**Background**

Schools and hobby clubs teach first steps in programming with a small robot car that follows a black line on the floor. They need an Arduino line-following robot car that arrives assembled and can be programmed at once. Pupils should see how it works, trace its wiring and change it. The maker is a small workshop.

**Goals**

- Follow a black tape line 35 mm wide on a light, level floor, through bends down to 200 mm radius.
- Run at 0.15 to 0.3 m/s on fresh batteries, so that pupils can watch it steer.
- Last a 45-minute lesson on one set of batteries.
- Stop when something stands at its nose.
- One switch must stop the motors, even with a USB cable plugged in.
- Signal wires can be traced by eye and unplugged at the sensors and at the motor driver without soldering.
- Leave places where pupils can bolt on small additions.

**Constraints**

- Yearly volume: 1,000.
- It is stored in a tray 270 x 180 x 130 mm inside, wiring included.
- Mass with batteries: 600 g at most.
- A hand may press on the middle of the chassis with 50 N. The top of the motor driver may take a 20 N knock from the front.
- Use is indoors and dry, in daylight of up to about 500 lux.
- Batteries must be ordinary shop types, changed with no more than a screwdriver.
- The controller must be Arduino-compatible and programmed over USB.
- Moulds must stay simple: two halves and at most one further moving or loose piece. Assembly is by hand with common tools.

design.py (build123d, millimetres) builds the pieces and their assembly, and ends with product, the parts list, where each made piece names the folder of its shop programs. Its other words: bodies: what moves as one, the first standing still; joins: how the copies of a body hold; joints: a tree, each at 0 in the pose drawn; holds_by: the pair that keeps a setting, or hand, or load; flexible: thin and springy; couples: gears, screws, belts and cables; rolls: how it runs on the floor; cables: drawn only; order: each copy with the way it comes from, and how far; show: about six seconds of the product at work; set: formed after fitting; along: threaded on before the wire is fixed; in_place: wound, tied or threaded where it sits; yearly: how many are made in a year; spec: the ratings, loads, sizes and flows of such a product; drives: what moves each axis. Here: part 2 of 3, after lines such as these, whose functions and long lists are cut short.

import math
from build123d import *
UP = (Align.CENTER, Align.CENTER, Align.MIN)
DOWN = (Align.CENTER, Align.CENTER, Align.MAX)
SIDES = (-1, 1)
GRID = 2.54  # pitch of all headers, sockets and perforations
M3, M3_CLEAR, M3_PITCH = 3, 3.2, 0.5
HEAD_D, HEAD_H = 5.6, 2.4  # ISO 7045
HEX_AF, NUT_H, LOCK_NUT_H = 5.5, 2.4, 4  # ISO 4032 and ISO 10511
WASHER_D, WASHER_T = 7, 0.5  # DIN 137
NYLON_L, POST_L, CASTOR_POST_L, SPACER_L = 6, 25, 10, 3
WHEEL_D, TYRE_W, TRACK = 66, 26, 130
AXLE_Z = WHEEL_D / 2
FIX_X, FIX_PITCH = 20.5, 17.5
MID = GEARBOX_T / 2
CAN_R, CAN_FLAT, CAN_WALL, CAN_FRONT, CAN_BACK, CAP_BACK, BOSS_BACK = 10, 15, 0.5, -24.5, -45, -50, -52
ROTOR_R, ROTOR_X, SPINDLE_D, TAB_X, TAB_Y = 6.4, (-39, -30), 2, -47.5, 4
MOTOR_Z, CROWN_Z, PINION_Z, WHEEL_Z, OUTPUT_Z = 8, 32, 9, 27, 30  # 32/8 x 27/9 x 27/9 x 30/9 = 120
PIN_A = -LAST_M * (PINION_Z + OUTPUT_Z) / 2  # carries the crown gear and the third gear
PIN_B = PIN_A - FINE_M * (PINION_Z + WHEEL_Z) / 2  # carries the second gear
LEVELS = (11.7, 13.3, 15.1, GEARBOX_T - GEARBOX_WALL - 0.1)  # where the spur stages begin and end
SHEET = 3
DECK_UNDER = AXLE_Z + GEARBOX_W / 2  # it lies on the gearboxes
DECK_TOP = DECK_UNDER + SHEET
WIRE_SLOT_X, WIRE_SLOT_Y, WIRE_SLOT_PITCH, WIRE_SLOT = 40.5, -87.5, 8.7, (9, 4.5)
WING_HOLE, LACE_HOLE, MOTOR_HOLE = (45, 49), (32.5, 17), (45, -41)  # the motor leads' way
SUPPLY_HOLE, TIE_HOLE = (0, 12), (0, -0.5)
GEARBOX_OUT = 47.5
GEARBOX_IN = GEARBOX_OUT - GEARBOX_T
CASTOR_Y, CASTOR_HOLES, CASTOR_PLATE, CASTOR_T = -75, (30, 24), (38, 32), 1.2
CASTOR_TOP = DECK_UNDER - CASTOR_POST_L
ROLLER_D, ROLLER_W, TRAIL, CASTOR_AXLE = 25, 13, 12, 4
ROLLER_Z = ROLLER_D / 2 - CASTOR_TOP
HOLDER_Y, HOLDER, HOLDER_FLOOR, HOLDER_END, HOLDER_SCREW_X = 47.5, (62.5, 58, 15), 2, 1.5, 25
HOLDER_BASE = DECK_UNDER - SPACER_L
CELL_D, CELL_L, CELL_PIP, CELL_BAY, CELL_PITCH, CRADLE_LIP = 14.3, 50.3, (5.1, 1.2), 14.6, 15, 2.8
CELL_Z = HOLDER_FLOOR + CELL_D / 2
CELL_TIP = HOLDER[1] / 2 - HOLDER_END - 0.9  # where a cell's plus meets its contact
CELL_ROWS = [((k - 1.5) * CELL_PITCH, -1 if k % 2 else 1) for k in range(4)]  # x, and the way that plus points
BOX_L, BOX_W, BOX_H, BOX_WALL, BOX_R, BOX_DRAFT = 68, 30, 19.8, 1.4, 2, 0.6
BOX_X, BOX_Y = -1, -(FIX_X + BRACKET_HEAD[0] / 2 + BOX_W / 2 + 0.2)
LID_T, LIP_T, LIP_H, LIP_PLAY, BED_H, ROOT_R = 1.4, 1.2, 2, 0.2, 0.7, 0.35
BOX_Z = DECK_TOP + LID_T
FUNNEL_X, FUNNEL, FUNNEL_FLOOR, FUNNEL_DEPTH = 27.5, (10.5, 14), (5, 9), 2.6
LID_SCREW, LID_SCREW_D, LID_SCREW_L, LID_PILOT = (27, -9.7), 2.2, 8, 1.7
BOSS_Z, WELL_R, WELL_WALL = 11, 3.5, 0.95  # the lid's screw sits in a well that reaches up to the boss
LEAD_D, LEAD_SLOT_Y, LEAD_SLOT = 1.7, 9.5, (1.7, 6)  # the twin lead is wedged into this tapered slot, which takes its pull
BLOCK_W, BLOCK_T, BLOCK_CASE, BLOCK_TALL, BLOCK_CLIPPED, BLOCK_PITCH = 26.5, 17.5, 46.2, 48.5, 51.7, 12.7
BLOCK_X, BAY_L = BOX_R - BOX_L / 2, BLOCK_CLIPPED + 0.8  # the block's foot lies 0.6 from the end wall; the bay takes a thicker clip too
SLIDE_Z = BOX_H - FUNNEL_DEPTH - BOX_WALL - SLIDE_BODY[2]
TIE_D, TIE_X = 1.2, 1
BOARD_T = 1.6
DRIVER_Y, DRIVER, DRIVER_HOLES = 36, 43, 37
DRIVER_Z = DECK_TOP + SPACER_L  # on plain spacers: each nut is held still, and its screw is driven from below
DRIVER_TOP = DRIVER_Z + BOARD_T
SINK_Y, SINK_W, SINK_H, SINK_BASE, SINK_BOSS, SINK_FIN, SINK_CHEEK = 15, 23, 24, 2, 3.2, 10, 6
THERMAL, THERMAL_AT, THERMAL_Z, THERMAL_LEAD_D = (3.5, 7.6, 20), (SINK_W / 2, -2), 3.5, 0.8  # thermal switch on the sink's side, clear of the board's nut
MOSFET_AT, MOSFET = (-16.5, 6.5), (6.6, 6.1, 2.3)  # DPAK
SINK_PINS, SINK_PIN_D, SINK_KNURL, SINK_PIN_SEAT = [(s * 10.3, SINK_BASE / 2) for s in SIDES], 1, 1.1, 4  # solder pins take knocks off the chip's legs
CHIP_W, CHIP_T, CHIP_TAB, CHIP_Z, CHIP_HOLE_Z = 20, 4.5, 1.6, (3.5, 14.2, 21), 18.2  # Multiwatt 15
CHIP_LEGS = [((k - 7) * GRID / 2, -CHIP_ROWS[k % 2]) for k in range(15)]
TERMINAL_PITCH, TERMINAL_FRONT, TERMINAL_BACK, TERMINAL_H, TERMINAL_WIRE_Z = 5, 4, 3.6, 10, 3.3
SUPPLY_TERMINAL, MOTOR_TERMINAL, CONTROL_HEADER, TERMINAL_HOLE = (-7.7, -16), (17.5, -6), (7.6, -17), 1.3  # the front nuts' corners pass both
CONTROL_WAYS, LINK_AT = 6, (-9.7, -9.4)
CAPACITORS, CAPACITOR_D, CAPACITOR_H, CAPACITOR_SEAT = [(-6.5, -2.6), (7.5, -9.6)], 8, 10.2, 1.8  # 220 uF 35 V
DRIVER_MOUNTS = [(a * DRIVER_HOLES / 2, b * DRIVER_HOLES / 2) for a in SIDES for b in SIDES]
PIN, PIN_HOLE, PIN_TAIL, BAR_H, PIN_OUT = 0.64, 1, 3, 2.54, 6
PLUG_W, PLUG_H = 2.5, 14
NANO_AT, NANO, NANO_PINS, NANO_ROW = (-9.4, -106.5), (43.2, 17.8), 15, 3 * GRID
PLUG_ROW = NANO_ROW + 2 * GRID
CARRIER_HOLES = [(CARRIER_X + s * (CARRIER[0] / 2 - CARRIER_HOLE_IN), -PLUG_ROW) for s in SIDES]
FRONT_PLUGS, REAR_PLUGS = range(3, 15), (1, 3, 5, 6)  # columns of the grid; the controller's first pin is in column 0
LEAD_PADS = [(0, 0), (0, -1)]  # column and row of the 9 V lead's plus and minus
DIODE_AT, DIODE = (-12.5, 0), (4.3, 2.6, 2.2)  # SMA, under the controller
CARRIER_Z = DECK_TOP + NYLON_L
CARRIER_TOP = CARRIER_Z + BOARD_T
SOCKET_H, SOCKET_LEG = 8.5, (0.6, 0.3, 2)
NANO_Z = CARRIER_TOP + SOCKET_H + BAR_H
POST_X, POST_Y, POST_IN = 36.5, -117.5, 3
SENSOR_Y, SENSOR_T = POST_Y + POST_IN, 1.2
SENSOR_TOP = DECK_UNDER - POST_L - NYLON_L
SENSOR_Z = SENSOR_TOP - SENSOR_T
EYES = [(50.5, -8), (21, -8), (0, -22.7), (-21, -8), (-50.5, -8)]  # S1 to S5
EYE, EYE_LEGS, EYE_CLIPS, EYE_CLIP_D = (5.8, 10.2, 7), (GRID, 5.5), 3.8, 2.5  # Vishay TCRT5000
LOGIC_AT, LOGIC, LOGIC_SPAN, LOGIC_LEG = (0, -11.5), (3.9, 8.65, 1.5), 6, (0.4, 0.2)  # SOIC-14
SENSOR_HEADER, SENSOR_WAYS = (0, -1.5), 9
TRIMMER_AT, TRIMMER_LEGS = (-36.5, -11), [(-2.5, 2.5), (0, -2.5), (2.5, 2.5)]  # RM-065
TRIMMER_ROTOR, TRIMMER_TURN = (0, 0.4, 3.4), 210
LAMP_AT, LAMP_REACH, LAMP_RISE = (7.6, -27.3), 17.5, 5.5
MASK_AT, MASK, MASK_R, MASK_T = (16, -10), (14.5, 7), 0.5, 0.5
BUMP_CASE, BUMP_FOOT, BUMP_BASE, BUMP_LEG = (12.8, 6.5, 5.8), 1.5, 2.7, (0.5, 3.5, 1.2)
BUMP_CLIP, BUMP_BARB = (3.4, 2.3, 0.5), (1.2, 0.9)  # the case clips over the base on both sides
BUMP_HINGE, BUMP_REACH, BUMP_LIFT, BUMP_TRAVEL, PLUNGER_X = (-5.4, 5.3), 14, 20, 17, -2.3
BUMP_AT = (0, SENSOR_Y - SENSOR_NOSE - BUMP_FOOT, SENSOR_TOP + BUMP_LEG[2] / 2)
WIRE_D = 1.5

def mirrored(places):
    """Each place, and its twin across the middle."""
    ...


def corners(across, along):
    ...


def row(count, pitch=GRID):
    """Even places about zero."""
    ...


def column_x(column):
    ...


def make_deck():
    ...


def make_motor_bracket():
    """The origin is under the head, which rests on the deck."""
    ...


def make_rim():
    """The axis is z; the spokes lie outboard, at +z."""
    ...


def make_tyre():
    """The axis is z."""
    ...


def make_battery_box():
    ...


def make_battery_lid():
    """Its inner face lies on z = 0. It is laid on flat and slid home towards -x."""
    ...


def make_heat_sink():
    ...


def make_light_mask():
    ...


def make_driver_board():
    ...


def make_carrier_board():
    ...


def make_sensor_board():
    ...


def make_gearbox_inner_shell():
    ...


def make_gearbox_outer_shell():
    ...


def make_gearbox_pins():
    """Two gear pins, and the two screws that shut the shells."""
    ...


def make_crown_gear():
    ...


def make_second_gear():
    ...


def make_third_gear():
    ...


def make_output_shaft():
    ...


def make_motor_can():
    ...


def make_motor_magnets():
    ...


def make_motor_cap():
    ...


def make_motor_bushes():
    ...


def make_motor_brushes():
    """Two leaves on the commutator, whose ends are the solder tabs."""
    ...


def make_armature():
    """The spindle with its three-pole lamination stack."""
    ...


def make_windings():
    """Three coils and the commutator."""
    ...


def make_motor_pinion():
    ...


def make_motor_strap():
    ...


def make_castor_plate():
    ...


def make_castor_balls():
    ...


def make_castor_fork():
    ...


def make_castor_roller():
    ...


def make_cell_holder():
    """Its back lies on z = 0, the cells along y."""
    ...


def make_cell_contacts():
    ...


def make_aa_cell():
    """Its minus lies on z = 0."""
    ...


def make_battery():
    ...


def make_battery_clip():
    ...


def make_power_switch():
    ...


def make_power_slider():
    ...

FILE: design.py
def bump_block(y0, y1):
    """The microswitch's body between two heights over its mounting holes."""
    top = BUMP_CASE[1] - BUMP_FOOT
    with BuildPart() as block:
        with Locations((0, (y0 + y1) / 2)):
            Box(BUMP_CASE[0], y1 - y0, BUMP_CASE[2])
        with GridLocations(6.5, 1, 2, 1):
            Hole(1)
        with Locations((PLUNGER_X, top)):
            Box(3.4, 5, 2.2, mode=Mode.SUBTRACT)
        with Locations(BUMP_HINGE):
            Cylinder(0.65, 3.4, mode=Mode.SUBTRACT)
    return block.part


def bump_clips():
    """The case's two tabs, each with a window for a barb of the base."""
    with BuildPart() as clips:
        with BuildSketch(*[Plane.XY.offset(z) for z in row(2, BUMP_CASE[2] - BUMP_CLIP[2])]):
            with Locations((0, BUMP_BASE - BUMP_FOOT - BUMP_CLIP[1] / 2)):
                Rectangle(*BUMP_CLIP[:2])
                Rectangle(*BUMP_BARB, mode=Mode.SUBTRACT)
        extrude(amount=BUMP_CLIP[2] / 2, both=True)
    return clips.part


def make_bump_base():
    block, clips = bump_block(-BUMP_FOOT, BUMP_BASE - BUMP_FOOT), bump_clips()
    with BuildPart() as base:
        add(block)
        add(clips, mode=Mode.SUBTRACT)
    return base.part


def make_bump_case():
    block, clips = bump_block(BUMP_BASE - BUMP_FOOT, BUMP_CASE[1] - BUMP_FOOT), bump_clips()
    with BuildPart() as case:
        add(block)
        add(clips)
    return case.part


def make_bump_legs():
    with BuildPart() as legs:
        with Locations(*[(x, -BUMP_FOOT - BUMP_LEG[1] / 2) for x in row(3, 2 * GRID)]):
            Box(*BUMP_LEG)
    return legs.part


def make_bump_lever():
    with BuildPart() as lever:
        with Locations(Location(BUMP_HINGE, BUMP_LIFT)):
            Cylinder(0.6, 3.2)
            Box(BUMP_REACH, 0.3, 3.2, align=(Align.MIN, Align.CENTER, Align.CENTER))
    return lever.part


def make_bump_plunger():
    with BuildPart() as plunger:
        with Locations(Location(BUMP_HINGE, BUMP_LIFT)), Locations((PLUNGER_X - BUMP_HINGE[0] - 0.1, -0.15)):
            Box(1.4, 2, 2, align=(Align.CENTER, Align.MAX, Align.CENTER))
    return plunger.part


# ---------------------------------------------------------------- bought: parts on the boards; z = 0 is the board's face


def make_bridge_body():
    with BuildPart() as body:
        with Locations((0, -CHIP_TAB, CHIP_Z[0])):
            Box(CHIP_W, CHIP_T - CHIP_TAB, CHIP_Z[1] - CHIP_Z[0], align=(Align.CENTER, Align.MAX, Align.MIN))
    return body.part


def make_bridge_frame():
    """The L298N's tab and its fifteen legs."""
    with BuildPart() as frame:
        with Locations((0, 0, CHIP_Z[0])):
            Box(CHIP_W, CHIP_TAB, CHIP_Z[2] - CHIP_Z[0], align=(Align.CENTER, Align.MAX, Align.MIN))
        chamfer(frame.edges().filter_by(Axis.Y).group_by(Axis.Z)[-1], 2)
        with Locations(Location((0, 0, CHIP_HOLE_Z), (90, 0, 0))):
            Hole(1.9)
        for x, y in CHIP_LEGS:
            with BuildSketch(Plane.YZ.offset(x - 0.35)):
                Polygon((-2.6, CHIP_Z[0]), (-3.1, CHIP_Z[0]), (-3.1, 2.9), (y - 0.25, 2.2), (y - 0.25, -PIN_TAIL), (y + 0.25, -PIN_TAIL), (y + 0.25, 1.75), (-2.6, 2.45), align=None)
            extrude(amount=0.7)
    return frame.part


def make_sink_pin():
    with BuildPart() as pin:
        Cylinder(SINK_KNURL / 2, SINK_PIN_SEAT, align=UP)
        Cylinder(SINK_PIN_D / 2, PIN_TAIL, align=DOWN)
    return pin.part


def make_thermal_switch():
    """Its flat back lies on x = 0, against the heat sink's side."""
    with BuildPart() as case:
        with Locations((0, 0, THERMAL_Z)):
            Box(*THERMAL, align=(Align.MIN, Align.CENTER, Align.MIN))
        fillet(case.edges().filter_by(Axis.Z).group_by(Axis.X)[-1], 1)
    return case.part


def make_thermal_leads():
    with BuildPart() as leads:
        with Locations(*[(THERMAL[0] / 2, y, -PIN_TAIL) for y in row(2)]):
            Cylinder(THERMAL_LEAD_D / 2, PIN_TAIL + THERMAL_Z, align=UP)
    return leads.part


def make_mosfet():
    """Its tab points to +y, its two legs to -y."""
    with BuildPart() as mosfet:
        Box(*MOSFET, align=UP)
        with Locations((0, 3.5)):
            Box(5.3, 1.2, 0.5, align=UP)
        with Locations(*[(x, -4.2) for x in row(2, 4.6)]):
            Box(0.8, 2.6, 0.5, align=UP)
    return mosfet.part


def make_supply_diode():
    with BuildPart() as diode:
        Box(*DIODE, align=UP)
        Box(DIODE[0] + 0.9, 1.5, 0.3, align=UP)  # its two feet
    return diode.part


def make_capacitor():
    """The can, with its rolled groove and its two flat leads."""
    with BuildPart() as can:
        with Locations((0, 0, 0.8)):
            Cylinder(CAPACITOR_D / 2, CAPACITOR_H - 0.8, align=UP)
        fillet(can.edges().group_by(Axis.Z)[-1], 0.5)
        with Locations((0, 0, CAPACITOR_SEAT + 0.8)):
            Torus(CAPACITOR_D / 2 + 0.2, 0.5, mode=Mode.SUBTRACT)
        with GridLocations(4, 1, 2, 1):
            Box(0.9, 0.9, 1, align=UP)
        with GridLocations(6.1, 1, 2, 1):
            Box(3, 0.9, 0.2, align=UP)
    return can.part


def make_capacitor_seat():
    can = make_capacitor()
    with BuildPart() as seat:
        Box(CAPACITOR_D + 0.3, CAPACITOR_D + 0.3, CAPACITOR_SEAT, align=UP)
        chamfer(seat.edges().filter_by(Axis.Z).group_by(Axis.X)[0], 1.2)  # marks the plus side
        add(can, mode=Mode.SUBTRACT)
    return seat.part


def terminal_housing(poles):
    """The wires enter from -y."""
    with BuildPart() as housing:
        with BuildSketch(Plane.YZ):
            Polygon((-TERMINAL_FRONT, 0), (TERMINAL_BACK, 0), (TERMINAL_BACK, 6.4), (TERMINAL_BACK - 0.8, TERMINAL_H), (1.4 - TERMINAL_FRONT, TERMINAL_H), (-TERMINAL_FRONT, 6.4), align=None)
        extrude(amount=poles * TERMINAL_PITCH / 2, both=True)
        with GridLocations(TERMINAL_PITCH, 1, poles, 1):
            with Locations((0, -TERMINAL_FRONT, 1.2)):
                Box(3.8, TERMINAL_FRONT + 2.4, 4.4, align=(Align.CENTER, Align.MIN, Align.MIN), mode=Mode.SUBTRACT)
            with Locations((0, 0, 5.6)):
                Cylinder(1.7, TERMINAL_H, align=UP, mode=Mode.SUBTRACT)
            Cylinder(0.55, 4, mode=Mode.SUBTRACT)
        with Locations(*[(x, 0, TERMINAL_H) for x in row(poles - 1, TERMINAL_PITCH)]):  # grooves between the poles
            Box(0.5, 3.6, 0.8, align=DOWN, mode=Mode.SUBTRACT)
    return housing.part


def terminal_clamps(poles):
    with BuildPart() as clamps:
        with GridLocations(TERMINAL_PITCH, 1, poles, 1):
            with Locations((0, 0, 1.2)):
                Box(3.8, 4.8, 4.4, align=UP)
            with Locations((0, 0, TERMINAL_WIRE_Z)):
                Box(2.6, 6, 2.6, mode=Mode.SUBTRACT)
            with Locations((0, 0, -PIN_TAIL)):
                Cylinder(0.5, PIN_TAIL + 1.2, align=UP)
            with Locations((0, 0, 5.6)):  # screw with a slot and a cross
                Cylinder(1.6, 3, align=UP)
            with Locations((0, 0, 8.6)):
                Box(4, 0.6, 1.4, mode=Mode.SUBTRACT)
                Box(0.6, 2, 1.4, mode=Mode.SUBTRACT)
    return clamps.part


def make_motor_terminal():
    return terminal_housing(2)


def make_motor_clamps():
    return terminal_clamps(2)


def make_supply_terminal():
    return terminal_housing(3)


def make_supply_clamps():
    return terminal_clamps(3)


def header_bar(ways):
    with BuildPart() as bar:
        Box(ways * GRID, GRID, BAR_H, align=UP)
        with GridLocations(GRID, 1, ways, 1):
            Box(PIN, PIN, 3 * BAR_H, mode=Mode.SUBTRACT)
    return bar.part


def make_header_pin():
    """Its origin is where it leaves the bar."""
    with BuildPart() as pin:
        with Locations((0, 0, PIN_OUT)):
            Box(PIN, PIN, PIN_TAIL + BAR_H + PIN_OUT, align=DOWN)
    return pin.part


def make_control_header():
    return header_bar(CONTROL_WAYS)


def make_sensor_header():
    return header_bar(SENSOR_WAYS)


def make_link_header():
    return header_bar(2)


def make_link_shunt():
    with BuildPart() as shunt:
        Box(2 * PLUG_W, PLUG_W, PIN_OUT, align=UP)
        with GridLocations(GRID, 1, 2, 1):
            Box(PIN - 0.02, PIN - 0.02, PIN_OUT, align=UP, mode=Mode.SUBTRACT)
        with Locations((0, 0, PIN_OUT)):  # window over its contact
            Box(GRID + 1.2, 1.4, 1, align=DOWN, mode=Mode.SUBTRACT)
    return shunt.part


def plug_housing():
    with BuildPart() as housing:
        Box(PLUG_W, PLUG_W, PLUG_H, align=UP)
        with Locations((0, 0, PIN_OUT)):  # the wire's way to its contact
            Box(1.7, 1.7, PLUG_H, align=UP, mode=Mode.SUBTRACT)
        with Locations((0, PLUG_W / 2, 4)):  # window of the contact's catch
            Box(1.2, 0.6, 3, mode=Mode.SUBTRACT)
    return housing.part


def make_pin_plug():
    housing = plug_housing()
    with BuildPart() as plug:
        add(housing)
        Box(PIN, PIN, PIN_TAIL + 1, align=DOWN)
    return plug.part


def make_socket_plug():
    housing = plug_housing()
    with BuildPart() as plug:
        add(housing)
        Box(PIN - 0.02, PIN - 0.02, PIN_OUT + 1, align=UP, mode=Mode.SUBTRACT)
    return plug.part


def make_socket_strip():
    with BuildPart() as strip:
        Box(NANO_PINS * GRID, PLUG_W, SOCKET_H, align=UP)
        with Locations(*[(x, 0, SOCKET_H) for x in row(NANO_PINS)]):
            Box(PIN - 0.02, PIN - 0.02, PIN_OUT + 0.5, align=DOWN, mode=Mode.SUBTRACT)
        with GridLocations(GRID, 1, NANO_PINS, 1):
            Box(*SOCKET_LEG, align=UP, mode=Mode.SUBTRACT)
    return strip.part


def make_socket_contacts():
    with BuildPart() as contacts:
        with Locations(*[(x, 0, -PIN_TAIL) for x in row(NANO_PINS)]):
            Box(*SOCKET_LEG[:2], PIN_TAIL + SOCKET_LEG[2], align=UP)
    return contacts.part


NANO_PIN_PLACES = [(x, s * NANO_ROW) for x in row(NANO_PINS) for s in SIDES]
ICSP_X, RESET_X, LIGHTS_X, LIGHTS_PITCH, RESISTORS_X, MCU_X = -18.8, -2.5, -11, 2.3, -7.5, 6.5
ICSP_PLACES = [(ICSP_X + x, y) for x in row(2) for y in row(3)]


def make_nano_board():
    with BuildPart() as board:
        with BuildSketch():
            Rectangle(*NANO)
            with GridLocations(16 * GRID, 2 * NANO_ROW, 2, 2):
                Circle(0.9, mode=Mode.SUBTRACT)
            with Locations(*NANO_PIN_PLACES):
                Circle(PIN_HOLE / 2, mode=Mode.SUBTRACT)
        extrude(amount=BOARD_T)
    return board.part


def make_nano_chips():
    """Processor, USB bridge, regulator, the lights' resistors and the header bars."""
    with BuildPart() as chips:
        with Locations((MCU_X, 0, BOARD_T)):
            Box(7, 7, 1.1, rotation=(0, 0, 45), align=UP)
        with Locations(*[(RESISTORS_X, y, BOARD_T) for y in row(4, LIGHTS_PITCH)]):
            Box(1.6, 0.8, 0.45, align=UP)
        with Locations((ICSP_X, 0, BOARD_T)):
            Box(2 * GRID, 3 * GRID, BAR_H, align=UP)
        with Locations((8, 0)):
            Box(10, 4, 1.5, align=DOWN)
        with Locations((-10, 0)):
            Box(3.5, 6.5, 1.6, align=DOWN)
        with GridLocations(1, 2 * NANO_ROW, 1, 2):
            Box(NANO_PINS * GRID, GRID, BAR_H, align=DOWN)
        with Locations(*NANO_PIN_PLACES, *ICSP_PLACES):
            Box(PIN, PIN, 20, mode=Mode.SUBTRACT)
    return chips.part


def make_nano_metal():
    """Pins, the USB-C socket and the reset button's frame."""
    with BuildPart() as metal:
        with BuildSketch(Plane.YZ.offset(NANO[0] / 2 + 1)):  # USB Type-C receptacle
            with Locations((0, BOARD_T + 1.6)):
                RectangleRounded(8.9, 3.2, 1.3)
        extrude(amount=-7.4)
        with BuildSketch(Plane.YZ.offset(NANO[0] / 2 + 1)):
            with Locations((0, BOARD_T + 1.6)):
                RectangleRounded(8.34, 2.56, 1.1)
                Rectangle(6.7, 0.7, mode=Mode.SUBTRACT)
        extrude(amount=-6.2, mode=Mode.SUBTRACT)
        with Locations(*[(NANO[0] / 2 - 5.5, y, BOARD_T + 3.2) for y in row(2, 4.4)]):  # two windows and two dimples in its shell
            Box(1.1, 1.6, 0.3, align=DOWN, mode=Mode.SUBTRACT)
            with Locations((1.6, 0)):
                Cone(0.2, 0.5, 0.15, align=DOWN, mode=Mode.SUBTRACT)
        with Locations(*[(x, y, BOARD_T + 1) for x, y in NANO_PIN_PLACES]):
            Box(PIN, PIN, 1 + BOARD_T + BAR_H + PIN_OUT, align=DOWN)
        with Locations(*[(x, y, BOARD_T) for x, y in NANO_PIN_PLACES]):  # solder
            Cone(0.9, 0.5, 0.6, align=UP)
        with Locations(*[(x, y, BOARD_T) for x, y in ICSP_PLACES]):
            Box(PIN, PIN, BAR_H + PIN_OUT, align=UP)
        with Locations((RESET_X, 0, BOARD_T)):
            Box(3.6, 6, 1.8, align=UP)
    return metal.part


def make_nano_lights():
    """Four lights and the reset button."""
    with BuildPart() as lights:
        with Locations(*[(LIGHTS_X, y, BOARD_T) for y in row(4, LIGHTS_PITCH)]):
            Box(2, 1.2, 0.8, align=UP)
        with Locations((RESET_X, 0, BOARD_T + 1.8)):
            Box(1.4, 2.8, 0.7, align=UP)
    return lights.part


def make_line_sensor():
    """A TCRT5000's holder; it looks along +z."""
    with BuildPart() as holder:
        Box(EYE[0], EYE[1], EYE[2] - 1.8, align=UP)
        chamfer(holder.edges().filter_by(Axis.Z).group_by(Axis.Y)[-1], 1)
        Box(EYE[0], 1, EYE[2], align=UP)  # wall between emitter and receiver
        with GridLocations(EYE_CLIPS, 1, 2, 1):
            Cylinder(EYE_CLIP_D / 2 - 0.1, SENSOR_T - 0.1, align=DOWN)
        with GridLocations(1, EYE_LEGS[1], 1, 2):
            Hole(1.7)
    return holder.part


def make_line_optics():
    with BuildPart() as optics:
        with GridLocations(1, EYE_LEGS[1], 1, 2):
            Cylinder(1.7, EYE[2] - 0.2, align=UP)
        fillet(optics.edges().group_by(Axis.Z)[-1], 1.5)
        with GridLocations(*EYE_LEGS, 2, 2):
            Box(0.5, 0.5, SENSOR_T, align=DOWN)
    return optics.part


def make_logic_chip():
    with BuildPart() as body:
        with Locations((0, 0, LOGIC_LEG[1])):
            Box(*LOGIC, align=UP)
        chamfer(body.edges().group_by(Axis.Z)[-1], 0.25)
    return body.part


def make_logic_legs():
    (wide, thick), root, toe, knee = LOGIC_LEG, LOGIC[0] / 2, LOGIC_SPAN / 2, 1.1
    with BuildPart() as legs:
        with BuildSketch(*[Plane.XZ.offset(y) for y in row(7, GRID / 2)]):
            Polygon((root, knee), (root, knee - thick), (root + 0.25, knee - thick), (root + 0.35, 0), (toe, 0), (toe, thick), (root + 0.55, thick), (root + 0.45, knee), align=None)
            mirror(about=Plane.YZ)
        extrude(amount=wide / 2, both=True)
    return legs.part


def make_trimmer():
    with BuildPart() as trimmer:
        with Locations((0, 0, 0.8)):
            Box(6.4, 7.4, 2.6, align=UP)
        chamfer(trimmer.edges().filter_by(Axis.Z).group_by(Axis.Y)[0], 1)
    return trimmer.part


def make_trimmer_legs():
    with BuildPart() as legs:
        with Locations(*[(x, y, 0.8) for x, y in TRIMMER_LEGS]):
            Box(0.8, 0.3, 0.8 + PIN_TAIL, align=DOWN)
    return legs.part


def make_trimmer_rotor():
    with BuildPart() as rotor:
        with Locations(TRIMMER_ROTOR):
            Cylinder(3.1, 1.6, align=UP)
        with Locations(TRIMMER_ROTOR), Locations((0, 0, 1.6)):
            Box(4.6, 0.8, 1, align=DOWN, mode=Mode.SUBTRACT)
            Box(0.8, 3, 1, align=DOWN, mode=Mode.SUBTRACT)
    return rotor.part


def make_lamp():
    """A 3 mm infrared diode's lens, looking along -y from the end of its leads."""
    with BuildPart() as lamp:
        with BuildSketch(Plane.XZ.offset(LAMP_REACH)):
            with Locations((0, LAMP_RISE)):
                Circle(1.5)
        extrude(amount=5.2)
        fillet(lamp.edges().group_by(Axis.Y)[0], 1.4)
        with BuildSketch(Plane.XZ.offset(LAMP_REACH)):
            with Locations((0, LAMP_RISE)):
                Circle(1.9)
        extrude(amount=1)
    return lamp.part


def make_lamp_leads():
    with BuildPart() as leads:
        for x in row(2):
            with BuildLine(Plane.YZ.offset(x)) as way:
                FilletPolyline((0, -PIN_TAIL), (0, LAMP_RISE), (-LAMP_REACH, LAMP_RISE), radius=2)
            with BuildSketch(Plane.XY.offset(-PIN_TAIL)):
                with Locations((x, 0)):
                    Rectangle(0.5, 0.5)
            sweep(path=way.line)
    return leads.part


# ---------------------------------------------------------------- bought: fasteners


def cross_recess(size):
    with BuildPart() as recess:
        Cone(0.15 * size, 0.5 * size, 0.55 * size, align=DOWN)
        with BuildSketch():
            Rectangle(size, size / 4)
            Rectangle(size / 4, size)
        extrude(amount=-size, mode=Mode.INTERSECT)
    return recess.part


def pan_screw(length):
    recess = cross_recess(M3)
    with BuildPart() as screw:
        Cylinder(HEAD_D / 2, HEAD_H, align=UP)
        fillet(screw.edges().group_by(Axis.Z)[-1], 1.3)
        Cylinder(M3 / 2, length, align=DOWN)
        chamfer(screw.edges().group_by(Axis.Z)[0], 0.35)
        with Locations((0, 0, HEAD_H)):
            add(recess, mode=Mode.SUBTRACT)
    return screw.part


def make_screw_m3x5():
    return pan_screw(5)


def make_screw_m3x6():
    return pan_screw(6)


def make_screw_m3x8():
    return pan_screw(8)


def make_screw_m3x12():
    return pan_screw(12)


def make_screw_m3x14():
    return pan_screw(14)


def make_motor_screw():
    return pan_screw(30)


def make_holder_screw():
    with BuildPart() as screw:
        Cone(M3 / 2, 1.12 * M3, 0.62 * M3, align=DOWN)
        Cylinder(M3 / 2, 20, align=DOWN)
        with BuildSketch():
            RegularPolygon(1, 6, major_radius=False)
        extrude(amount=-1.3, mode=Mode.SUBTRACT)
    return screw.part


def make_lid_screw():
    recess = cross_recess(LID_SCREW_D)
    with BuildPart() as screw:
        Cylinder(2.1, 1.8, align=UP)
        fillet(screw.edges().group_by(Axis.Z)[-1], 0.8)
        Cylinder(LID_SCREW_D / 2, LID_SCREW_L - 1.75, align=DOWN)
        with Locations((0, 0, -LID_SCREW_L)):
            Cone(0.2, LID_SCREW_D / 2, 1.75, align=UP)
        with Locations((0, 0, 1.8)):
            add(recess, mode=Mode.SUBTRACT)
    return screw.part


def hexagon(length):
    """A hexagon of 5.5 across flats with turned ends; its flats face x."""
    with BuildPart() as bar:
        Cylinder(0.59 * HEX_AF, length, align=UP)
        chamfer(bar.edges().filter_by(GeomType.CIRCLE), 0.4)
        with BuildSketch():
            RegularPolygon(HEX_AF / 2, 6, major_radius=False, rotation=30)
        extrude(amount=length, mode=Mode.INTERSECT)
    return bar.part


def tapped_hexagon(length):
    bar = hexagon(length)
    with BuildPart() as tapped:
        add(bar)
        Hole(M3 / 2)
    return tapped.part


def make_nut():
    return tapped_hexagon(NUT_H)


def make_lock_nut():
    bar = hexagon(NUT_H)
    with BuildPart() as nut:
        add(bar)
        with Locations((0, 0, NUT_H)):  # the collar round its nylon ring
            Cone(2.6, 2.2, LOCK_NUT_H - NUT_H, align=UP)
        Hole(M3 / 2)
    return nut.part


def make_wave_washer():
    """Pressed flat."""
    with BuildPart() as washer:
        Cylinder(WASHER_D / 2, WASHER_T, align=UP)
        Hole(M3_CLEAR / 2)
    return washer.part


def make_castor_standoff():
    return tapped_hexagon(CASTOR_POST_L)


def make_sensor_post():
    return tapped_hexagon(POST_L)


def make_nylon_standoff():
    return tapped_hexagon(NYLON_L)


def make_spacer():
    with BuildPart() as spacer:
        Cylinder(3, SPACER_L, align=UP)
        Hole(M3_CLEAR / 2)
    return spacer.part


def make_tie_wire():
    """Laid round the box and through the deck, and twisted shut at the box's rear edge."""
    r = TIE_D / 2
    top, under = BOX_Z + BOX_H + r, DECK_UNDER - r
    slot, hole, front, rear = CASTOR_Y + CASTOR_HOLES[1] / 2, TIE_HOLE[1] - 0.6, BOX_Y - BOX_W / 2, BOX_Y + BOX_W / 2
    knot = Vector(TIE_X, rear + 2, top + 0.2)
    with BuildPart() as tie:
        with BuildLine(Plane.YZ.offset(TIE_X)) as loop:
            FilletPolyline((rear + 1.5, top), (front - r, top), (slot + 0.2, DECK_TOP + 1), (slot + 0.2, under), (hole, under), (hole, DECK_TOP + 2), (rear + 3, top - 0.5), radius=TIE_D)
        path = Wire(loop.line.edges())
        with BuildSketch(Plane(path @ 0, z_dir=path % 0)):
            Circle(r)
        sweep(path=path)
        with Locations(Location(knot, (0, 90, 0))):
            Cylinder(1.7, 4.5)
        for ends in ([(-8, -1, 0.4), (-20, -1.5, 0)], [(14, -2, 1), (29, -2.5, 1), (37, -9, 0)]):  # the two loose ends
            with BuildLine() as tail:
                Spline(knot + Vector(math.copysign(1.5, ends[0][0]), 0, 0), *[knot + Vector(p) for p in ends])
            with BuildSketch(Plane(tail.line @ 0, z_dir=tail.line % 0)):
                Circle(r)
            sweep(path=tail.line)
    return tie.part


# ---------------------------------------------------------------- places

DRIVER_SCREWS = [(x, DRIVER_Y + y) for x, y in DRIVER_MOUNTS]
CARRIER_POSTS = [(NANO_AT[0] + x, NANO_AT[1] + y) for x, y in CARRIER_HOLES]
CASTOR_SCREWS = [(x, CASTOR_Y + y) for x, y in corners(*CASTOR_HOLES)]
SENSOR_POSTS = mirrored([(POST_X, POST_Y)])
HOLDER_SCREWS = mirrored([(HOLDER_SCREW_X, HOLDER_Y)])
FLIP = Rot(180, 0, 0)


def outboard(side, x, y=0, z=AXLE_Z):
    """A place x from the middle whose z axis points outboard on that side, and whose x axis points to the tail."""
    return Location(Plane((side * x, y, z), x_dir=(0, 1, 0), z_dir=(side, 0, 0)))


MOTORS = [outboard(s, GEARBOX_IN) for s in SIDES]
WHEELS = [outboard(s, TRACK / 2) for s in SIDES]
MOTOR_BOLTS = [(s, AXLE_Z + z) for s in SIDES for z in row(2, FIX_PITCH)]
BRACKETS = [outboard(1, x, -FIX_X, DECK_TOP) for x in (-GEARBOX_OUT - SHEET, -GEARBOX_IN, GEARBOX_IN - SHEET, GEARBOX_OUT)]
CASTOR = Pos(0, CASTOR_Y, CASTOR_TOP)
HOLDER_PLACE = Pos(0, HOLDER_Y, HOLDER_BASE) * FLIP
BOX = Pos(BOX_X, BOX_Y, BOX_Z)
BLOCK = BOX * Location(Plane((BLOCK_X, 0, BED_H + BLOCK_T / 2), x_dir=(0, -1, 0), z_dir=(1, 0, 0)))
SLIDE = BOX * Pos(FUNNEL_X, 0, SLIDE_Z)
ON_DRIVER = Pos(0, DRIVER_Y, DRIVER_TOP)
ON_CARRIER = Pos(*NANO_AT, CARRIER_TOP)
ON_SENSOR = Pos(0, SENSOR_Y, SENSOR_TOP)
SINK, LINK = ON_DRIVER * Pos(0, SINK_Y), ON_DRIVER * Pos(LINK_AT)
MOTOR_TERMINALS = [ON_DRIVER * Pos(s * MOTOR_TERMINAL[0], MOTOR_TERMINAL[1]) * Rot(0, 0, s * 90) for s in SIDES]
SOCKETS = [ON_CARRIER * Pos(0, s * NANO_ROW) for s in SIDES]
PIN_PLUGS = [ON_CARRIER * Pos(column_x(c), -PLUG_ROW) for c in FRONT_PLUGS] + [ON_CARRIER * Pos(column_x(c), PLUG_ROW) for c in REAR_PLUGS]
CONTROL_PLUGS = [ON_DRIVER * Pos(CONTROL_HEADER[0] + x, CONTROL_HEADER[1], BAR_H) for x in row(CONTROL_WAYS)]
SENSOR_PLUGS = [ON_SENSOR * Pos(x, SENSOR_HEADER[1], BAR_H) for x in row(SENSOR_WAYS)]
EYE_PLACES = [Pos(x, SENSOR_Y + y, SENSOR_Z) * FLIP for x, y in EYES]
LAMPS = [ON_SENSOR * Pos(s * LAMP_AT[0], LAMP_AT[1]) for s in SIDES]
BUMP = Pos(BUMP_AT) * Rot(0, 0, 180)
NANO_PLACE = Pos(*NANO_AT, NANO_Z)


def copies(piece, places):
    return [place * piece for place in places]


def level(places, z, turn=Rot()):
    return [Pos(x, y, z) * turn for x, y in places]


if __name__ == "__main__":
    nut, lock_nut, board_screw, carrier_screw = make_nut(), make_lock_nut(), make_screw_m3x12(), make_screw_m3x14()
    lamp, lamp_leads = make_lamp(), make_lamp_leads()
    assembly = Compound(children=[
        Pos(0, 0, DECK_UNDER) * make_deck(),  # Deck-1
        *copies(make_motor_bracket(), BRACKETS),  # Motor bracket
        *copies(make_motor_screw(), [outboard(s, GEARBOX_OUT + SHEET, -FIX_X, z) for s, z in MOTOR_BOLTS]),  # Motor screw
        *copies(lock_nut, [outboard(s, GEARBOX_IN - SHEET, -FIX_X, z) * FLIP for s, z in MOTOR_BOLTS]),  # Motor nut
        *copies(make_gearbox_inner_shell(), MOTORS),  # Gearbox inner shell
        *copies(make_gearbox_outer_shell(), MOTORS),  # Gearbox outer shell
        *copies(make_gearbox_pins(), MOTORS),  # Gearbox pins
        *copies(make_motor_can(), MOTORS),  # Motor can
        *copies(make_motor_magnets(), MOTORS),  # Motor magnets
        *copies(make_motor_cap(), MOTORS),  # Motor cap
        *copies(make_motor_bushes(), MOTORS),  # Motor bushes
        *copies(make_motor_brushes(), MOTORS),  # Motor brushes
        *copies(make_motor_strap(), MOTORS),  # Motor strap
        *copies(make_armature(), MOTORS),  # Armature
        *copies(make_windings(), MOTORS),  # Windings
        *copies(make_motor_pinion(), MOTORS),  # Motor pinion
        *copies(make_crown_gear(), [m * Pos(PIN_A, 0) for m in MOTORS]),  # Crown gear
        *copies(make_second_gear(), [m * Pos(PIN_B, 0) for m in MOTORS]),  # Second gear
        *copies(make_third_gear(), [m * Pos(PIN_A, 0) for m in MOTORS]),  # Third gear
        *copies(make_output_shaft(), MOTORS),  # Output shaft
        *copies(make_rim(), WHEELS),  # Rim
        *copies(make_tyre(), WHEELS),  # Tyre
        CASTOR * make_castor_plate(),  # Castor plate-1
        CASTOR * make_castor_balls(),  # Castor balls-1
        CASTOR * make_castor_fork(),  # Castor fork-1
        CASTOR * Pos(0, TRAIL, ROLLER_Z) * Rot(0, 90, 0) * make_castor_roller(),  # Castor roller-1
        *copies(make_castor_standoff(), level(CASTOR_SCREWS, CASTOR_TOP)),  # Castor standoff
        *copies(make_wave_washer(), level(CASTOR_SCREWS, CASTOR_TOP - CASTOR_T, FLIP) + level(CASTOR_SCREWS, DECK_TOP)),  # Wave washer
        *copies(make_screw_m3x6(), level(CASTOR_SCREWS, CASTOR_TOP - CASTOR_T - WASHER_T, FLIP)),  # Castor screw
        *copies(make_screw_m3x8(), level(CASTOR_SCREWS, DECK_TOP + WASHER_T) + level(SENSOR_POSTS, DECK_TOP)),  # Deck screw
        HOLDER_PLACE * make_cell_holder(),  # Cell holder-1
        HOLDER_PLACE * make_cell_contacts(),  # Cell contacts-1
        *copies(make_aa_cell(), [HOLDER_PLACE * Pos(x, way * (CELL_TIP - CELL_L), CELL_Z) * Rot(-90 * way, 0, 0) for x, way in CELL_ROWS]),  # AA cell
        *copies(make_holder_screw(), level(HOLDER_SCREWS, HOLDER_BASE - HOLDER_FLOOR, FLIP)),  # Holder screw
        *copies(make_spacer(), level(HOLDER_SCREWS, HOLDER_BASE) + level(DRIVER_SCREWS, DECK_TOP)),  # Spacer
        *copies(lock_nut, level(HOLDER_SCREWS, DECK_TOP)),  # Holder nut
        BOX * make_battery_box(),  # Battery box-1
        BOX * make_battery_lid(),  # Battery lid-1
        BOX * Pos(*LID_SCREW, BOSS_Z - LID_T) * FLIP * make_lid_screw(),  # Lid screw-1
        BLOCK * make_battery(),  # Battery-1
        BLOCK * make_battery_clip(),  # Battery clip-1
        SLIDE * make_power_switch(),  # Power switch-1
        SLIDE * make_power_slider(),  # Power slider-1
        make_tie_wire(),  # Tie wire-1
        Pos(0, DRIVER_Y, DRIVER_Z) * make_driver_board(),  # Driver board-1
        SINK * make_heat_sink(),  # Heat sink-1
        *copies(make_sink_pin(), [SINK * Pos(place) for place in SINK_PINS]),  # Sink pin
        SINK * make_bridge_body(),  # Bridge chip-1
        SINK * make_bridge_frame(),  # Bridge frame-1
        SINK * Pos(0, -CHIP_TAB, CHIP_HOLE_Z) * Rot(90, 0, 0) * make_screw_m3x5(),  # Sink screw-1
        SINK * Pos(THERMAL_AT) * make_thermal_switch(),  # Thermal switch-1
        SINK * Pos(THERMAL_AT) * make_thermal_leads(),  # Thermal leads-1
        ON_DRIVER * Pos(MOSFET_AT) * make_mosfet(),  # MOSFET-1
        *copies(make_capacitor(), [ON_DRIVER * Pos(place) for place in CAPACITORS]),  # Capacitor
        *copies(make_capacitor_seat(), [ON_DRIVER * Pos(place) for place in CAPACITORS]),  # Capacitor seat
        *copies(make_motor_terminal(), MOTOR_TERMINALS),  # Motor terminal
        *copies(make_motor_clamps(), MOTOR_TERMINALS),  # Motor clamps
        ON_DRIVER * Pos(SUPPLY_TERMINAL) * make_supply_terminal(),  # Supply terminal-1
        ON_DRIVER * Pos(SUPPLY_TERMINAL) * make_supply_clamps(),  # Supply clamps-1
        ON_DRIVER * Pos(CONTROL_HEADER) * make_control_header(),  # Control header-1
        *copies(make_header_pin(), CONTROL_PLUGS),  # Control pin
        LINK * make_link_header(),  # Link header-1
        *copies(make_header_pin(), [LINK * Pos(x, 0, BAR_H) for x in row(2)]),  # Link pin
        LINK * Pos(0, 0, BAR_H) * make_link_shunt(),  # Link shunt-1
        *copies(board_screw, level(DRIVER_SCREWS, DECK_UNDER, FLIP)),  # Driver screw
        *copies(nut, level(DRIVER_SCREWS, DRIVER_TOP)),  # Driver nut

        Pos(*NANO_AT, CARRIER_Z) * make_carrier_board(),  # Carrier board-1
        ON_CARRIER * Pos(DIODE_AT) * make_supply_diode(),  # Supply diode-1
        *copies(make_socket_strip(), SOCKETS),  # Socket strip
        *copies(make_socket_contacts(), SOCKETS),  # Socket contacts
        NANO_PLACE * make_nano_board(),  # Nano module-1
        NANO_PLACE * make_nano_chips(),  # Nano chips-1
        NANO_PLACE * make_nano_metal(),  # Nano pins-1
        NANO_PLACE * make_nano_lights(),  # Nano lights-1
        *copies(make_nylon_standoff(), level(CARRIER_POSTS, DECK_TOP) + level(SENSOR_POSTS, SENSOR_TOP)),  # Nylon standoff
        Pos(*CARRIER_POSTS[0], DECK_UNDER) * FLIP * carrier_screw,  # Nylon screw-1
        Pos(*CARRIER_POSTS[0], CARRIER_TOP) * nut,  # Nylon nut-1
        Pos(*CARRIER_POSTS[1], CARRIER_TOP) * carrier_screw,  # Carrier screw-1
        Pos(*CARRIER_POSTS[1], DECK_UNDER - NUT_H) * nut,  # Carrier nut-1
        *copies(board_screw, level(SENSOR_POSTS, SENSOR_Z, FLIP)),  # Sensor screw
        *copies(make_pin_plug(), PIN_PLUGS),  # Pin plug
        *copies(make_socket_plug(), CONTROL_PLUGS + SENSOR_PLUGS),  # Socket plug
        *copies(make_sensor_post(), level(SENSOR_POSTS, DECK_UNDER - POST_L)),  # Sensor post
        Pos(0, SENSOR_Y, SENSOR_Z) * make_sensor_board(),  # Sensor board-1
        *copies(make_line_sensor(), EYE_PLACES),  # Line sensor
        *copies(make_line_optics(), EYE_PLACES),  # Line optics
        ON_SENSOR * Pos(SENSOR_HEADER) * make_sensor_header(),  # Sensor header-1
        *copies(make_header_pin(), SENSOR_PLUGS),  # Sensor pin
        ON_SENSOR * Pos(LOGIC_AT) * make_logic_chip(),  # Logic chip-1
        ON_SENSOR * Pos(LOGIC_AT) * make_logic_legs(),  # Logic legs-1
        ON_SENSOR * Pos(TRIMMER_AT) * make_trimmer(),  # Trimmer-1
        ON_SENSOR * Pos(TRIMMER_AT) * make_trimmer_legs(),  # Trimmer legs-1
        ON_SENSOR * Pos(TRIMMER_AT) * make_trimmer_rotor(),  # Trimmer rotor-1
        LAMPS[0] * lamp,  # Receiver-1
        LAMPS[0] * lamp_leads,  # Receiver leads-1
        LAMPS[1] * lamp,  # Emitter-1
        LAMPS[1] * lamp_leads,  # Emitter leads-1
        *copies(make_light_mask(), [ON_SENSOR * Pos(place) for place in mirrored([MASK_AT])]),  # Light mask
        BUMP * make_bump_base(),  # Bump switch base-1
        BUMP * make_bump_case(),  # Bump switch-1
        BUMP * make_bump_legs(),  # Bump switch legs-1
        BUMP * make_bump_lever(),  # Bump lever-1
        BUMP * make_bump_plunger(),  # Bump plunger-1
    ])


# ---------------------------------------------------------------- wiring


def point(place, x=0, y=0, z=0):
    return (place * Pos(x, y, z)).position


def wire(colour, way, start, end, d=WIRE_D):
    """A lead through the points of way; start and end are its directions there."""
    way = [Vector(p) for p in way]
    turns = [(b - a).normalized() + (c - b).normalized() for a, b, c in zip(way, way[1:], way[2:])]
    heads = [v.normalized() for v in (Vector(start), *turns, Vector(end))]
    return {"d": d, "finish": f"{colour} pvc", "through": [["chassis", [round(v, 2) for v in p], [round(v, 3) for v in h]] for p, h in zip(way, heads)]}


def lanes(way, count, d=WIRE_D):
    """The ways of wires that lie side by side along one way, from -x to +x at its start."""
    way, across, ways = [Vector(p) for p in way], Vector(1, 0, 0), [[] for _ in range(count)]
    for k, p in enumerate(way):
        along = (way[min(k + 1, len(way) - 1)] - way[max(k - 1, 0)]).normalized()
        across = (across - along * across.dot(along)).normalized()
        for lane, offset in zip(ways, row(count, d + 0.1)):
            lane.append(p + across * offset)
    return ways


def mouth(plug):
    return point(plug, z=PIN_OUT)


def jumper(colour, source, way, target):
    return wire(colour, [mouth(source), point(source, z=PLUG_H + 1), *way, point(target, z=PLUG_H + 1), mouth(target)], (0, 0, 1), (0, 0, -1))


def sensor_jumpers(colours, sources, way, targets, aside=0):
    """Over the box, down through a wire slot, and forward under the deck to the sensor board."""
    (side, slot), leads = SLOTS[SENSOR_PLUGS.index(targets[0])], []
    y = WIRE_SLOT_Y + slot * WIRE_SLOT_PITCH
    ways = lanes([*way, (side * WIRE_SLOT_X, y, DECK_TOP)], len(colours))
    places = sorted(range(len(colours)), key=lambda k: ways[k][-2].X)
    for k, (colour, source, target) in enumerate(zip(colours, sources, targets)):
        shift, plug = aside + row(len(colours), WIRE_D + 0.1)[places.index(k)], point(target)
        x, z = side * WIRE_SLOT_X + shift, DECK_UNDER - 6 - 2 * slot
        under = [(x, y, DECK_TOP), (x, y, DECK_UNDER), (x - side * 5, y - 6, z - 2), ((x + plug.X) / 2 - side * 3, -106 - slot - side * shift, z), (plug.X + side, plug.Y + 5, DECK_UNDER - 7)]
        leads.append(jumper(colour, source, ways[k][:-1] + under, target))
    return leads


def motor_leads(side, loop, beside_box):
    """From the driver's terminal, laced down, up and down again through the deck, to the motor's tabs."""
    leads, terminal, motor = [], MOTOR_TERMINALS[side > 0], MOTORS[side > 0]
    for colour, k in (("white", 1), ("black", -1)):
        shift = Vector(-side * k * 0.75, 0, 0)
        through = lambda hole, way: [Vector(side * hole[0], hole[1], z) for z in (DECK_TOP, DECK_UNDER)[::way]]
        way = [*loop, *through(WING_HOLE, 1), (side * 43, 41, 38), (side * 36, 25, 38.5), *through(LACE_HOLE, -1), *beside_box, *through(MOTOR_HOLE, 1)]
        ends = [point(terminal, side * k * TERMINAL_PITCH / 2, y, TERMINAL_WIRE_Z) for y in (0, -TERMINAL_FRONT - 1)]
        tab = point(motor, TAB_X, side * k * TAB_Y, MID + CAN_FLAT / 2 + 1.3)
        bend = Vector(side * (GEARBOX_OUT + 0.3), MOTOR_HOLE[1] - 2 - k, AXLE_Z + 6 + 2 * k)
        leads.append(wire(colour, [*ends, *[Vector(p) + shift for p in way], bend, tab], (side, 0, 0), (0, -1, -1), 1.3))
    return leads


GND_PLUG, D_PLUGS, (REAR_GND, REAR_5V, REAR_LOGIC, REAR_RUN) = PIN_PLUGS[0], dict(zip(range(2, 13), PIN_PLUGS[1:])), PIN_PLUGS[-4:]
NEAR, CLP, S5, S4, S3, S2, S1, SENSOR_GND, SENSOR_5V = SENSOR_PLUGS
SLOTS = [(-1, -1)] * 2 + [(-1, 0)] * 2 + [(1, -1)] * 3 + [(1, 0)] * 2  # side and row of the wire slot that each of these passes
IN1, RUN, LOGIC_5V, IN2, IN3, IN4 = CONTROL_PLUGS
SUPPLY = ON_DRIVER * Pos(SUPPLY_TERMINAL)
ARCH = [(3, -116, 84), (1, -107, 96), (4, -91, 105), (12, -64, 108), (22, -32, 104), (26, -6, 98), (24, 15, 91), (17, 20, 82)]
LOOP = [(-12, -87, 79), (-9, -73, 86), (-3, -61, 90), (9, -49, 90), (24, -40, 88), (39, -24, 87), (45, -5, 87), (37, 12, 86), (22, 23, 85), (11, 21, 80)]
GROUND_WAY = [(-18, -115, 82), (-13, -106, 90), (-7, -86, 93), (4, -56, 87), (16, -24, 75), (28, 1, 64), (38, 9, 58), (36, 15, 55), (22, 10, 56), (3, 8, 57), (-5, 10, 56)]
TWIN_WAY = [(43, -35, 54), (47, -43, 58), (40, -55, 64), (25, -63, 68), (12, -67, 68), (-3, -69, 66), (-13, -73, 63), (-22, -80, 60), (-33, -86, 58), (-36, -98, 52)]


def supply_leads():
    """The AA holder's pair, and the 9 V box's twin lead with its switch."""
    leads = []
    for colour, s, pole in (("red", -1, -1), ("black", 1, 0)):
        x, y = SUPPLY_HOLE[0] + s * 0.75, SUPPLY_HOLE[1]
        way = [point(HOLDER_PLACE, s * 1.5 * CELL_PITCH, HOLDER[1] / 2 - HOLDER_END, CELL_Z), (s * 19, 13, 34), (s * 6, y, 37), (x, y, DECK_UNDER), (x, y, DECK_TOP)]
        way += [(-5, 8, 51), (-11, 9, 54)] if pole else [(-2, 9, 52)]
        leads.append(wire(colour, way + [point(SUPPLY, pole * TERMINAL_PITCH, v, TERMINAL_WIRE_Z) for v in (-TERMINAL_FRONT - 1, 0)], (0, -1, 0), (0, 1, 0), 1.3))
    clip = [point(BLOCK, x, y, BLOCK_CLIPPED) for x, y in ((BLOCK_PITCH / 2, -4), (-BLOCK_PITCH / 2, -4))]
    leads.append(wire("red", [clip[0], point(SLIDE, -3.5, -2.5, -5.5), point(SLIDE, 0, 0, -3)], (1, 0, 0), (1, 1, 1), 1))
    starts = [[point(SLIDE, 0, 2, -3), point(SLIDE, 0, 4.5, -5), point(SLIDE, 1.5, 8.3, -6)], [clip[1], point(BOX, 26, LEAD_SLOT_Y - 1, 4)]]
    for start, way, depth, (column, line) in zip(starts, lanes(TWIN_WAY, 2, LEAD_D), (0.5, 1.5), LEAD_PADS):
        pad = point(ON_CARRIER, column_x(column), line * GRID, -BOARD_T)
        slot = [point(BOX, BOX_L / 2 + x, LEAD_SLOT_Y, LEAD_SLOT[1] - depth * LEAD_D) for x in (-1.5, 2)]
        leads.append(wire("black", [*start, *slot, *way, pad + Vector(-6, 0, -3), pad], (1, 0, 0), (1, 0, 1), LEAD_D))
    return leads


# Rails:  9 V, 0.18 A     6LR61 block, power switch, black twin lead; on the carrier a 0.35 A resettable fuse and a diode, then the controller's VIN
#         5 V, 0.16 A     the controller's regulator: white and black jumpers to the sensor board, orange jumper to the bridge's logic
#         6 V, 1.3 A peak four AA cells, red and black pair; on the driver the thermal switch, a 2 A resettable fuse and a 45 A MOSFET, then the bridge's power stage
#         Ground is common: the brown jumper joins the controller to the driver's middle terminal
# Stop:   the power switch cuts the drives. The switched 9 V, taken ahead of the diode so that USB can't feed it, pulls RUN (yellow jumper) low,
#         which turns the MOSFET on. Switched off, or with that jumper out, the AA cells are not drawn on. There is no brake or encoder
# Left motor (1 A stalled):   bridge A (2 A), white and black pair; IN1 D9 grey (pulsed), IN2 D11 brown
# Right motor (1 A stalled):  bridge B (2 A), white and black pair; IN4 D10 black (pulsed), IN3 D12 red
# Line sensors S1 to S5:      D2 red, D3 orange, D4 yellow, D5 green, D6 blue
# Bump switch: D7 purple. Proximity pair: D8 white; it stands ahead of the lever and meets a wall first; the trimmer sets it above the room's light
# The program holds all four inputs low while either of these two answers, and ramps each start so that the AA cells sag little
CABLES = [
    wire("brown", [mouth(GND_PLUG), point(GND_PLUG, z=PLUG_H + 1), *GROUND_WAY, *[point(SUPPLY, 0, y, TERMINAL_WIRE_Z + 0.5) for y in (-TERMINAL_FRONT - 1, 0)]], (0, 0, 1), (0, 1, 0)),
    *sensor_jumpers(("red", "orange", "yellow"), [D_PLUGS[k] for k in (2, 3, 4)],
                    [(-13, -114, 83), (-9, -101, 90), (-4, -83, 90), (5, -70, 87), (17, -63, 83), (30, -71, 75), (38, -80, 68), (42, -88, 61), (42, -94, 54)], (S1, S2, S3)),
    *sensor_jumpers(("green", "blue"), [D_PLUGS[k] for k in (5, 6)],
                    [(-8, -115, 83), (-5, -102, 89), (0, -84, 88), (7, -70, 83), (7, -58, 77), (-4, -57, 75), (-17, -63, 74), (-30, -74, 69), (-38, -82, 60), (-40, -87, 53)], (S4, S5)),
    *sensor_jumpers(("purple", "white"), [D_PLUGS[k] for k in (7, 8)],
                    [(-3, -115, 83), (-2, -101, 88), (3, -85, 86), (9, -73, 80), (5, -65, 73), (-5, -69, 72), (-19, -75, 71), (-32, -81, 68), (-39, -87, 62), (-42, -93, 55)], (CLP, NEAR)),
    *sensor_jumpers(["black"], [REAR_GND],
                    [(-20, -87, 76), (-7, -76, 77), (6, -67, 77), (19, -58, 77), (35, -55, 76), (49, -59, 72), (57, -68, 69), (55, -76, 64), (46, -84, 54)], [SENSOR_GND], -1),
    *sensor_jumpers(["white"], [REAR_5V],
                    [(-16, -87, 76), (-5, -78, 77), (8, -69, 77), (20, -60, 78), (36, -57, 77), (51, -60, 75), (61, -68, 69), (59, -80, 61), (48, -87, 55)], [SENSOR_5V], 1),
    *[jumper(colour, D_PLUGS[k], way, target) for colour, k, way, target in zip(("light grey", "black", "brown", "red"), range(9, 13), lanes(ARCH, 4), (IN1, IN4, IN2, IN3))],
    *[jumper(colour, source, way, target) for colour, source, way, target in zip(("orange", "yellow"), (REAR_LOGIC, REAR_RUN), lanes(LOOP, 2), (LOGIC_5V, RUN))],
    *motor_leads(-1, [(-30, 28, 56), (-37, 34, 60), (-43, 43, 62), (-45, 48, 56)], [(-32.5, 9, 51), (-32, -5, 50), (-36, -27, 50), (-42, -37, 51)]),
    *motor_leads(1, [(32, 28, 56), (40, 35, 60), (46, 45, 66), (46, 49, 57)], [(35, 9, 51), (38, -8, 50), (39, -25, 49), (43, -36, 50)]),
    *supply_leads(),
]


# ---------------------------------------------------------------- product


def named(name, numbers):
    return [f"{name}-{k}" for k in (range(1, numbers + 1) if isinstance(numbers, int) else numbers)]


def each(names, k=1):
    return [f"{name}-{k}" for name in names]


def unit(name, parts):
    """The parts of one bought unit, each with its material, finish and grams."""
    return {part: {"bought": name, "material": material, "finish": finish, "grams": grams} for part, (material, finish, grams) in parts.items()}


def thread(male, z0, z1):
    return {"male": male, "d": M3, "pitch": M3_PITCH, "from": [0, 0, z0], "to": [0, 0, z1]}


def put(names, way, travel):
    return {"put": names, "from": list(way), "travel": travel}


def threaded(k):
    """The k-th sensor jumper's socket goes down through its wire slot, forward under the deck and onto its pin."""
    (side, slot), pin, behind = SLOTS[k], point(SENSOR_PLUGS[k]), 2 * GRID
    to_slot = [side * WIRE_SLOT_X - pin.X, WIRE_SLOT_Y + slot * WIRE_SLOT_PITCH - pin.Y - behind, 0]
    return {"put": [f"Socket plug-{CONTROL_WAYS + k + 1}"], "path": [[0, 0, PIN_OUT + 1], [0, behind, 0], to_slot, [0, 0, 30]]}


GEAR_MOTOR = unit("TT gear motor with 1:120 gearbox, 3-6 V, 1 A stalled, 80 rpm, shaft on both sides", {
    "Gearbox inner shell": ("ABS", "#f2d21b plastic", 3), "Gearbox outer shell": ("ABS", "#f2d21b plastic", 2.9), "Gearbox pins": ("steel", "zinc steel", 0.8),
    "Motor can": ("steel", "zinc steel", 5.7), "Motor magnets": ("ferrite", "dark grey", 5), "Motor cap": ("PA6", "black plastic", 0.7),
    "Motor bushes": ("sintered bronze", "bronze", 0.4), "Motor brushes": ("phosphor bronze", "copper", 0.1), "Motor strap": ("PC", "clear", 0.3),
    "Armature": ("steel", "steel", 5), "Windings": ("copper", "copper", 2.7), "Motor pinion": ("acetal", "white plastic", 0.03),
    "Crown gear": ("acetal", "white plastic", 0.4), "Second gear": ("acetal", "white plastic", 0.2), "Third gear": ("acetal", "white plastic", 0.2),
    "Output shaft": ("acetal", "white plastic", 1.5)})
CASTOR_UNIT = unit("swivel castor, top plate 38 x 32, 25 x 13 nylon roller, 10 kg", {
    "Castor plate": ("steel", "zinc steel", 14), "Castor balls": ("steel", "steel", 1.8), "Castor fork": ("steel", "zinc steel", 11), "Castor roller": ("PA6", "white plastic", 6)})
NANO_UNIT = unit("Arduino Nano V3 module, ATmega328P, USB-C, 7-12 V in, 5 V 0.5 A out", {
    "Nano module": ("FR4", "#17507f plastic", 2.3), "Nano chips": ("epoxy", "black plastic", 1.4), "Nano pins": ("brass", "nickel", 2.6), "Nano lights": ("epoxy", "white plastic", 0.05)})
BUMP_UNIT = unit("subminiature microswitch with 14 mm lever, 13 x 6, 1 A, PCB", {
    "Bump switch base": ("PBT", "white plastic", 0.2), "Bump switch": ("PBT", "dark grey plastic", 0.3), "Bump switch legs": ("brass", "tin", 0.07),
    "Bump lever": ("stainless steel 301", "stainless steel", 0.12), "Bump plunger": ("acetal", "red plastic", 0.01)})
TRIMMER_UNIT = unit("trimmer potentiometer RM-065, 50 kilohm, 0.1 W", {
    "Trimmer": ("PBT", "#1f6fd0 plastic", 0.15), "Trimmer legs": ("brass", "tin", 0.03), "Trimmer rotor": ("PA6", "white plastic", 0.05)})

# Each stage of a gearbox, from the wheel back: its body, its parts, its place along the motor, and its turns for one of the stage that it drives
STAGES = [("third gear", ["Third gear"], PIN_A, -OUTPUT_Z / PINION_Z), ("second gear", ["Second gear"], PIN_B, -WHEEL_Z / PINION_Z),
          ("crown gear", ["Crown gear"], PIN_A, -WHEEL_Z / PINION_Z), ("rotor", ["Motor pinion", "Armature", "Windings"], None, -CROWN_Z / MOTOR_Z)]
HANDS = [("left", 1, -1), ("right", 2, 1)]  # name, copy number, side
BODIES, GEAR_JOINTS, GEAR_COUPLES = {}, [], []
for hand, k, side in HANDS:
    driven, driven_part = f"{hand} wheel", f"Output shaft-{k}"
    BODIES[driven] = each(["Output shaft", "Rim", "Tyre"], k)
    GEAR_JOINTS.append({"name": driven, "type": "hinge", "on": "chassis", "moves": driven, "at": list(point(MOTORS[k - 1], z=MID)), "axis": [1, 0, 0]})
    for stage, parts, x, ratio in STAGES:
        name = f"{hand} {stage}"
        BODIES[name] = each(parts, k)
        at, axis = (point(MOTORS[k - 1], x, 0, LEVELS[1]), [1, 0, 0]) if x else (point(MOTORS[k - 1], ROTOR_X[1], 0, MID), [0, side, 0])
        GEAR_JOINTS.append({"name": name, "type": "hinge", "on": "chassis", "moves": name, "at": list(at), "axis": axis})
        GEAR_COUPLES.append({"follows": name, "drive": driven, "ratio": ratio, "between": [BODIES[name][0], driven_part], "unit": True})
        driven, driven_part = name, BODIES[name][0]

CONTROL_PINS, SENSOR_PINS, LINK_PINS = named("Control pin", len(CONTROL_PLUGS)), named("Sensor pin", len(SENSOR_PLUGS)), named("Link pin", 2)
ABOVE, BELOW = (0, 0, 1), (0, 0, -1)

product = {
    "name": "Arduino line-following robot car",
    "yearly": 1000,
    "pieces": {
        "Deck": {"folder": "deck", "material": "acrylic", "finish": "#c98d55 plastic"},  # the colour is that of the paper left on the clear sheet
        "Motor bracket": {"folder": "motor_bracket", "material": "MDF", "finish": "MDF"},
        "Rim": {"folder": "rim", "material": "ABS", "finish": "#e3c811 plastic"},
        "Tyre": {"folder": "tyre", "material": "rubber NR", "finish": "black rubber"},
        "Battery box": {"folder": "battery_box", "material": "ABS", "finish": "black plastic", "set": True},
        "Battery lid": {"folder": "battery_lid", "material": "ABS", "finish": "black plastic"},
        "Heat sink": {"folder": "heat_sink", "material": "aluminium 6063-T6", "finish": "black"},
        "Light mask": {"folder": "light_mask", "material": "rubber EPDM", "finish": "black rubber"},  # any black self-adhesive tape serves
        "Driver board": {"folder": "driver_board", "material": "FR4", "finish": "#d3261f plastic"},
        "Carrier board": {"folder": "carrier_board", "material": "FR4", "finish": "#c4a04e plastic"},
        "Sensor board": {"folder": "sensor_board", "material": "FR4", "finish": "#134a75 plastic"},
        **GEAR_MOTOR, **CASTOR_UNIT, **NANO_UNIT, **BUMP_UNIT, **TRIMMER_UNIT,
        "Cell holder": {"bought": "battery holder 4 x AA, 62.5 x 58 x 15, leads, 6 V", "material": "PP", "finish": "black plastic", "grams": 11},
        "Cell contacts": {"bought": "battery holder 4 x AA, 62.5 x 58 x 15, leads, 6 V", "material": "spring steel, nickel plated", "finish": "nickel", "grams": 3, "flexible": True},
        "AA cell": {"bought": "CELL AA", "grams": 23},
        **unit("9 V block battery 6LR61, alkaline, 0.55 Ah, with snap clip", {"Battery": ("steel case with cells", "printed grey", 46), "Battery clip": ("PVC", "black plastic", 2.4)}),
        **unit("slide switch SPDT, 8.6 x 4.4, 2 mm travel, lever 4, 12 V 0.3 A", {"Power switch": ("steel", "blackened steel", 0.4), "Power slider": ("acetal", "black plastic", 0.04)}),
        **unit("L298N dual H-bridge chip, Multiwatt 15, 2 A", {"Bridge chip": ("epoxy", "dark grey plastic", 1.3), "Bridge frame": ("copper", "tin", 4.7)}),
        **unit("bimetal thermal switch, normally closed, opens at 55 +/- 5 C, 20 x 7.6 x 3.5, 5 A", {"Thermal switch": ("PBT", "white plastic", 1), "Thermal leads": ("copper", "tin", 0.06)}),
        "MOSFET": {"bought": "P-channel MOSFET, logic level, DPAK, 30 V, 45 A", "material": "epoxy on tinned copper", "finish": "black plastic", "grams": 0.3},
        "Supply diode": {"bought": "rectifier diode, SMA, 1 A", "material": "epoxy on tinned copper", "finish": "black plastic", "grams": 0.07},
        **unit("electrolytic capacitor 220 uF 35 V, surface mount, 8 x 10.2", {"Capacitor": ("aluminium", "aluminium", 0.9), "Capacitor seat": ("PPS", "black plastic", 0.09)}),
        **unit("terminal block, 2 poles, pcb 5.00 mm, 300 V, 10 A", {"Motor terminal": ("PA6", "#1673c8 plastic", 0.5), "Motor clamps": ("brass", "nickel", 1.2)}),
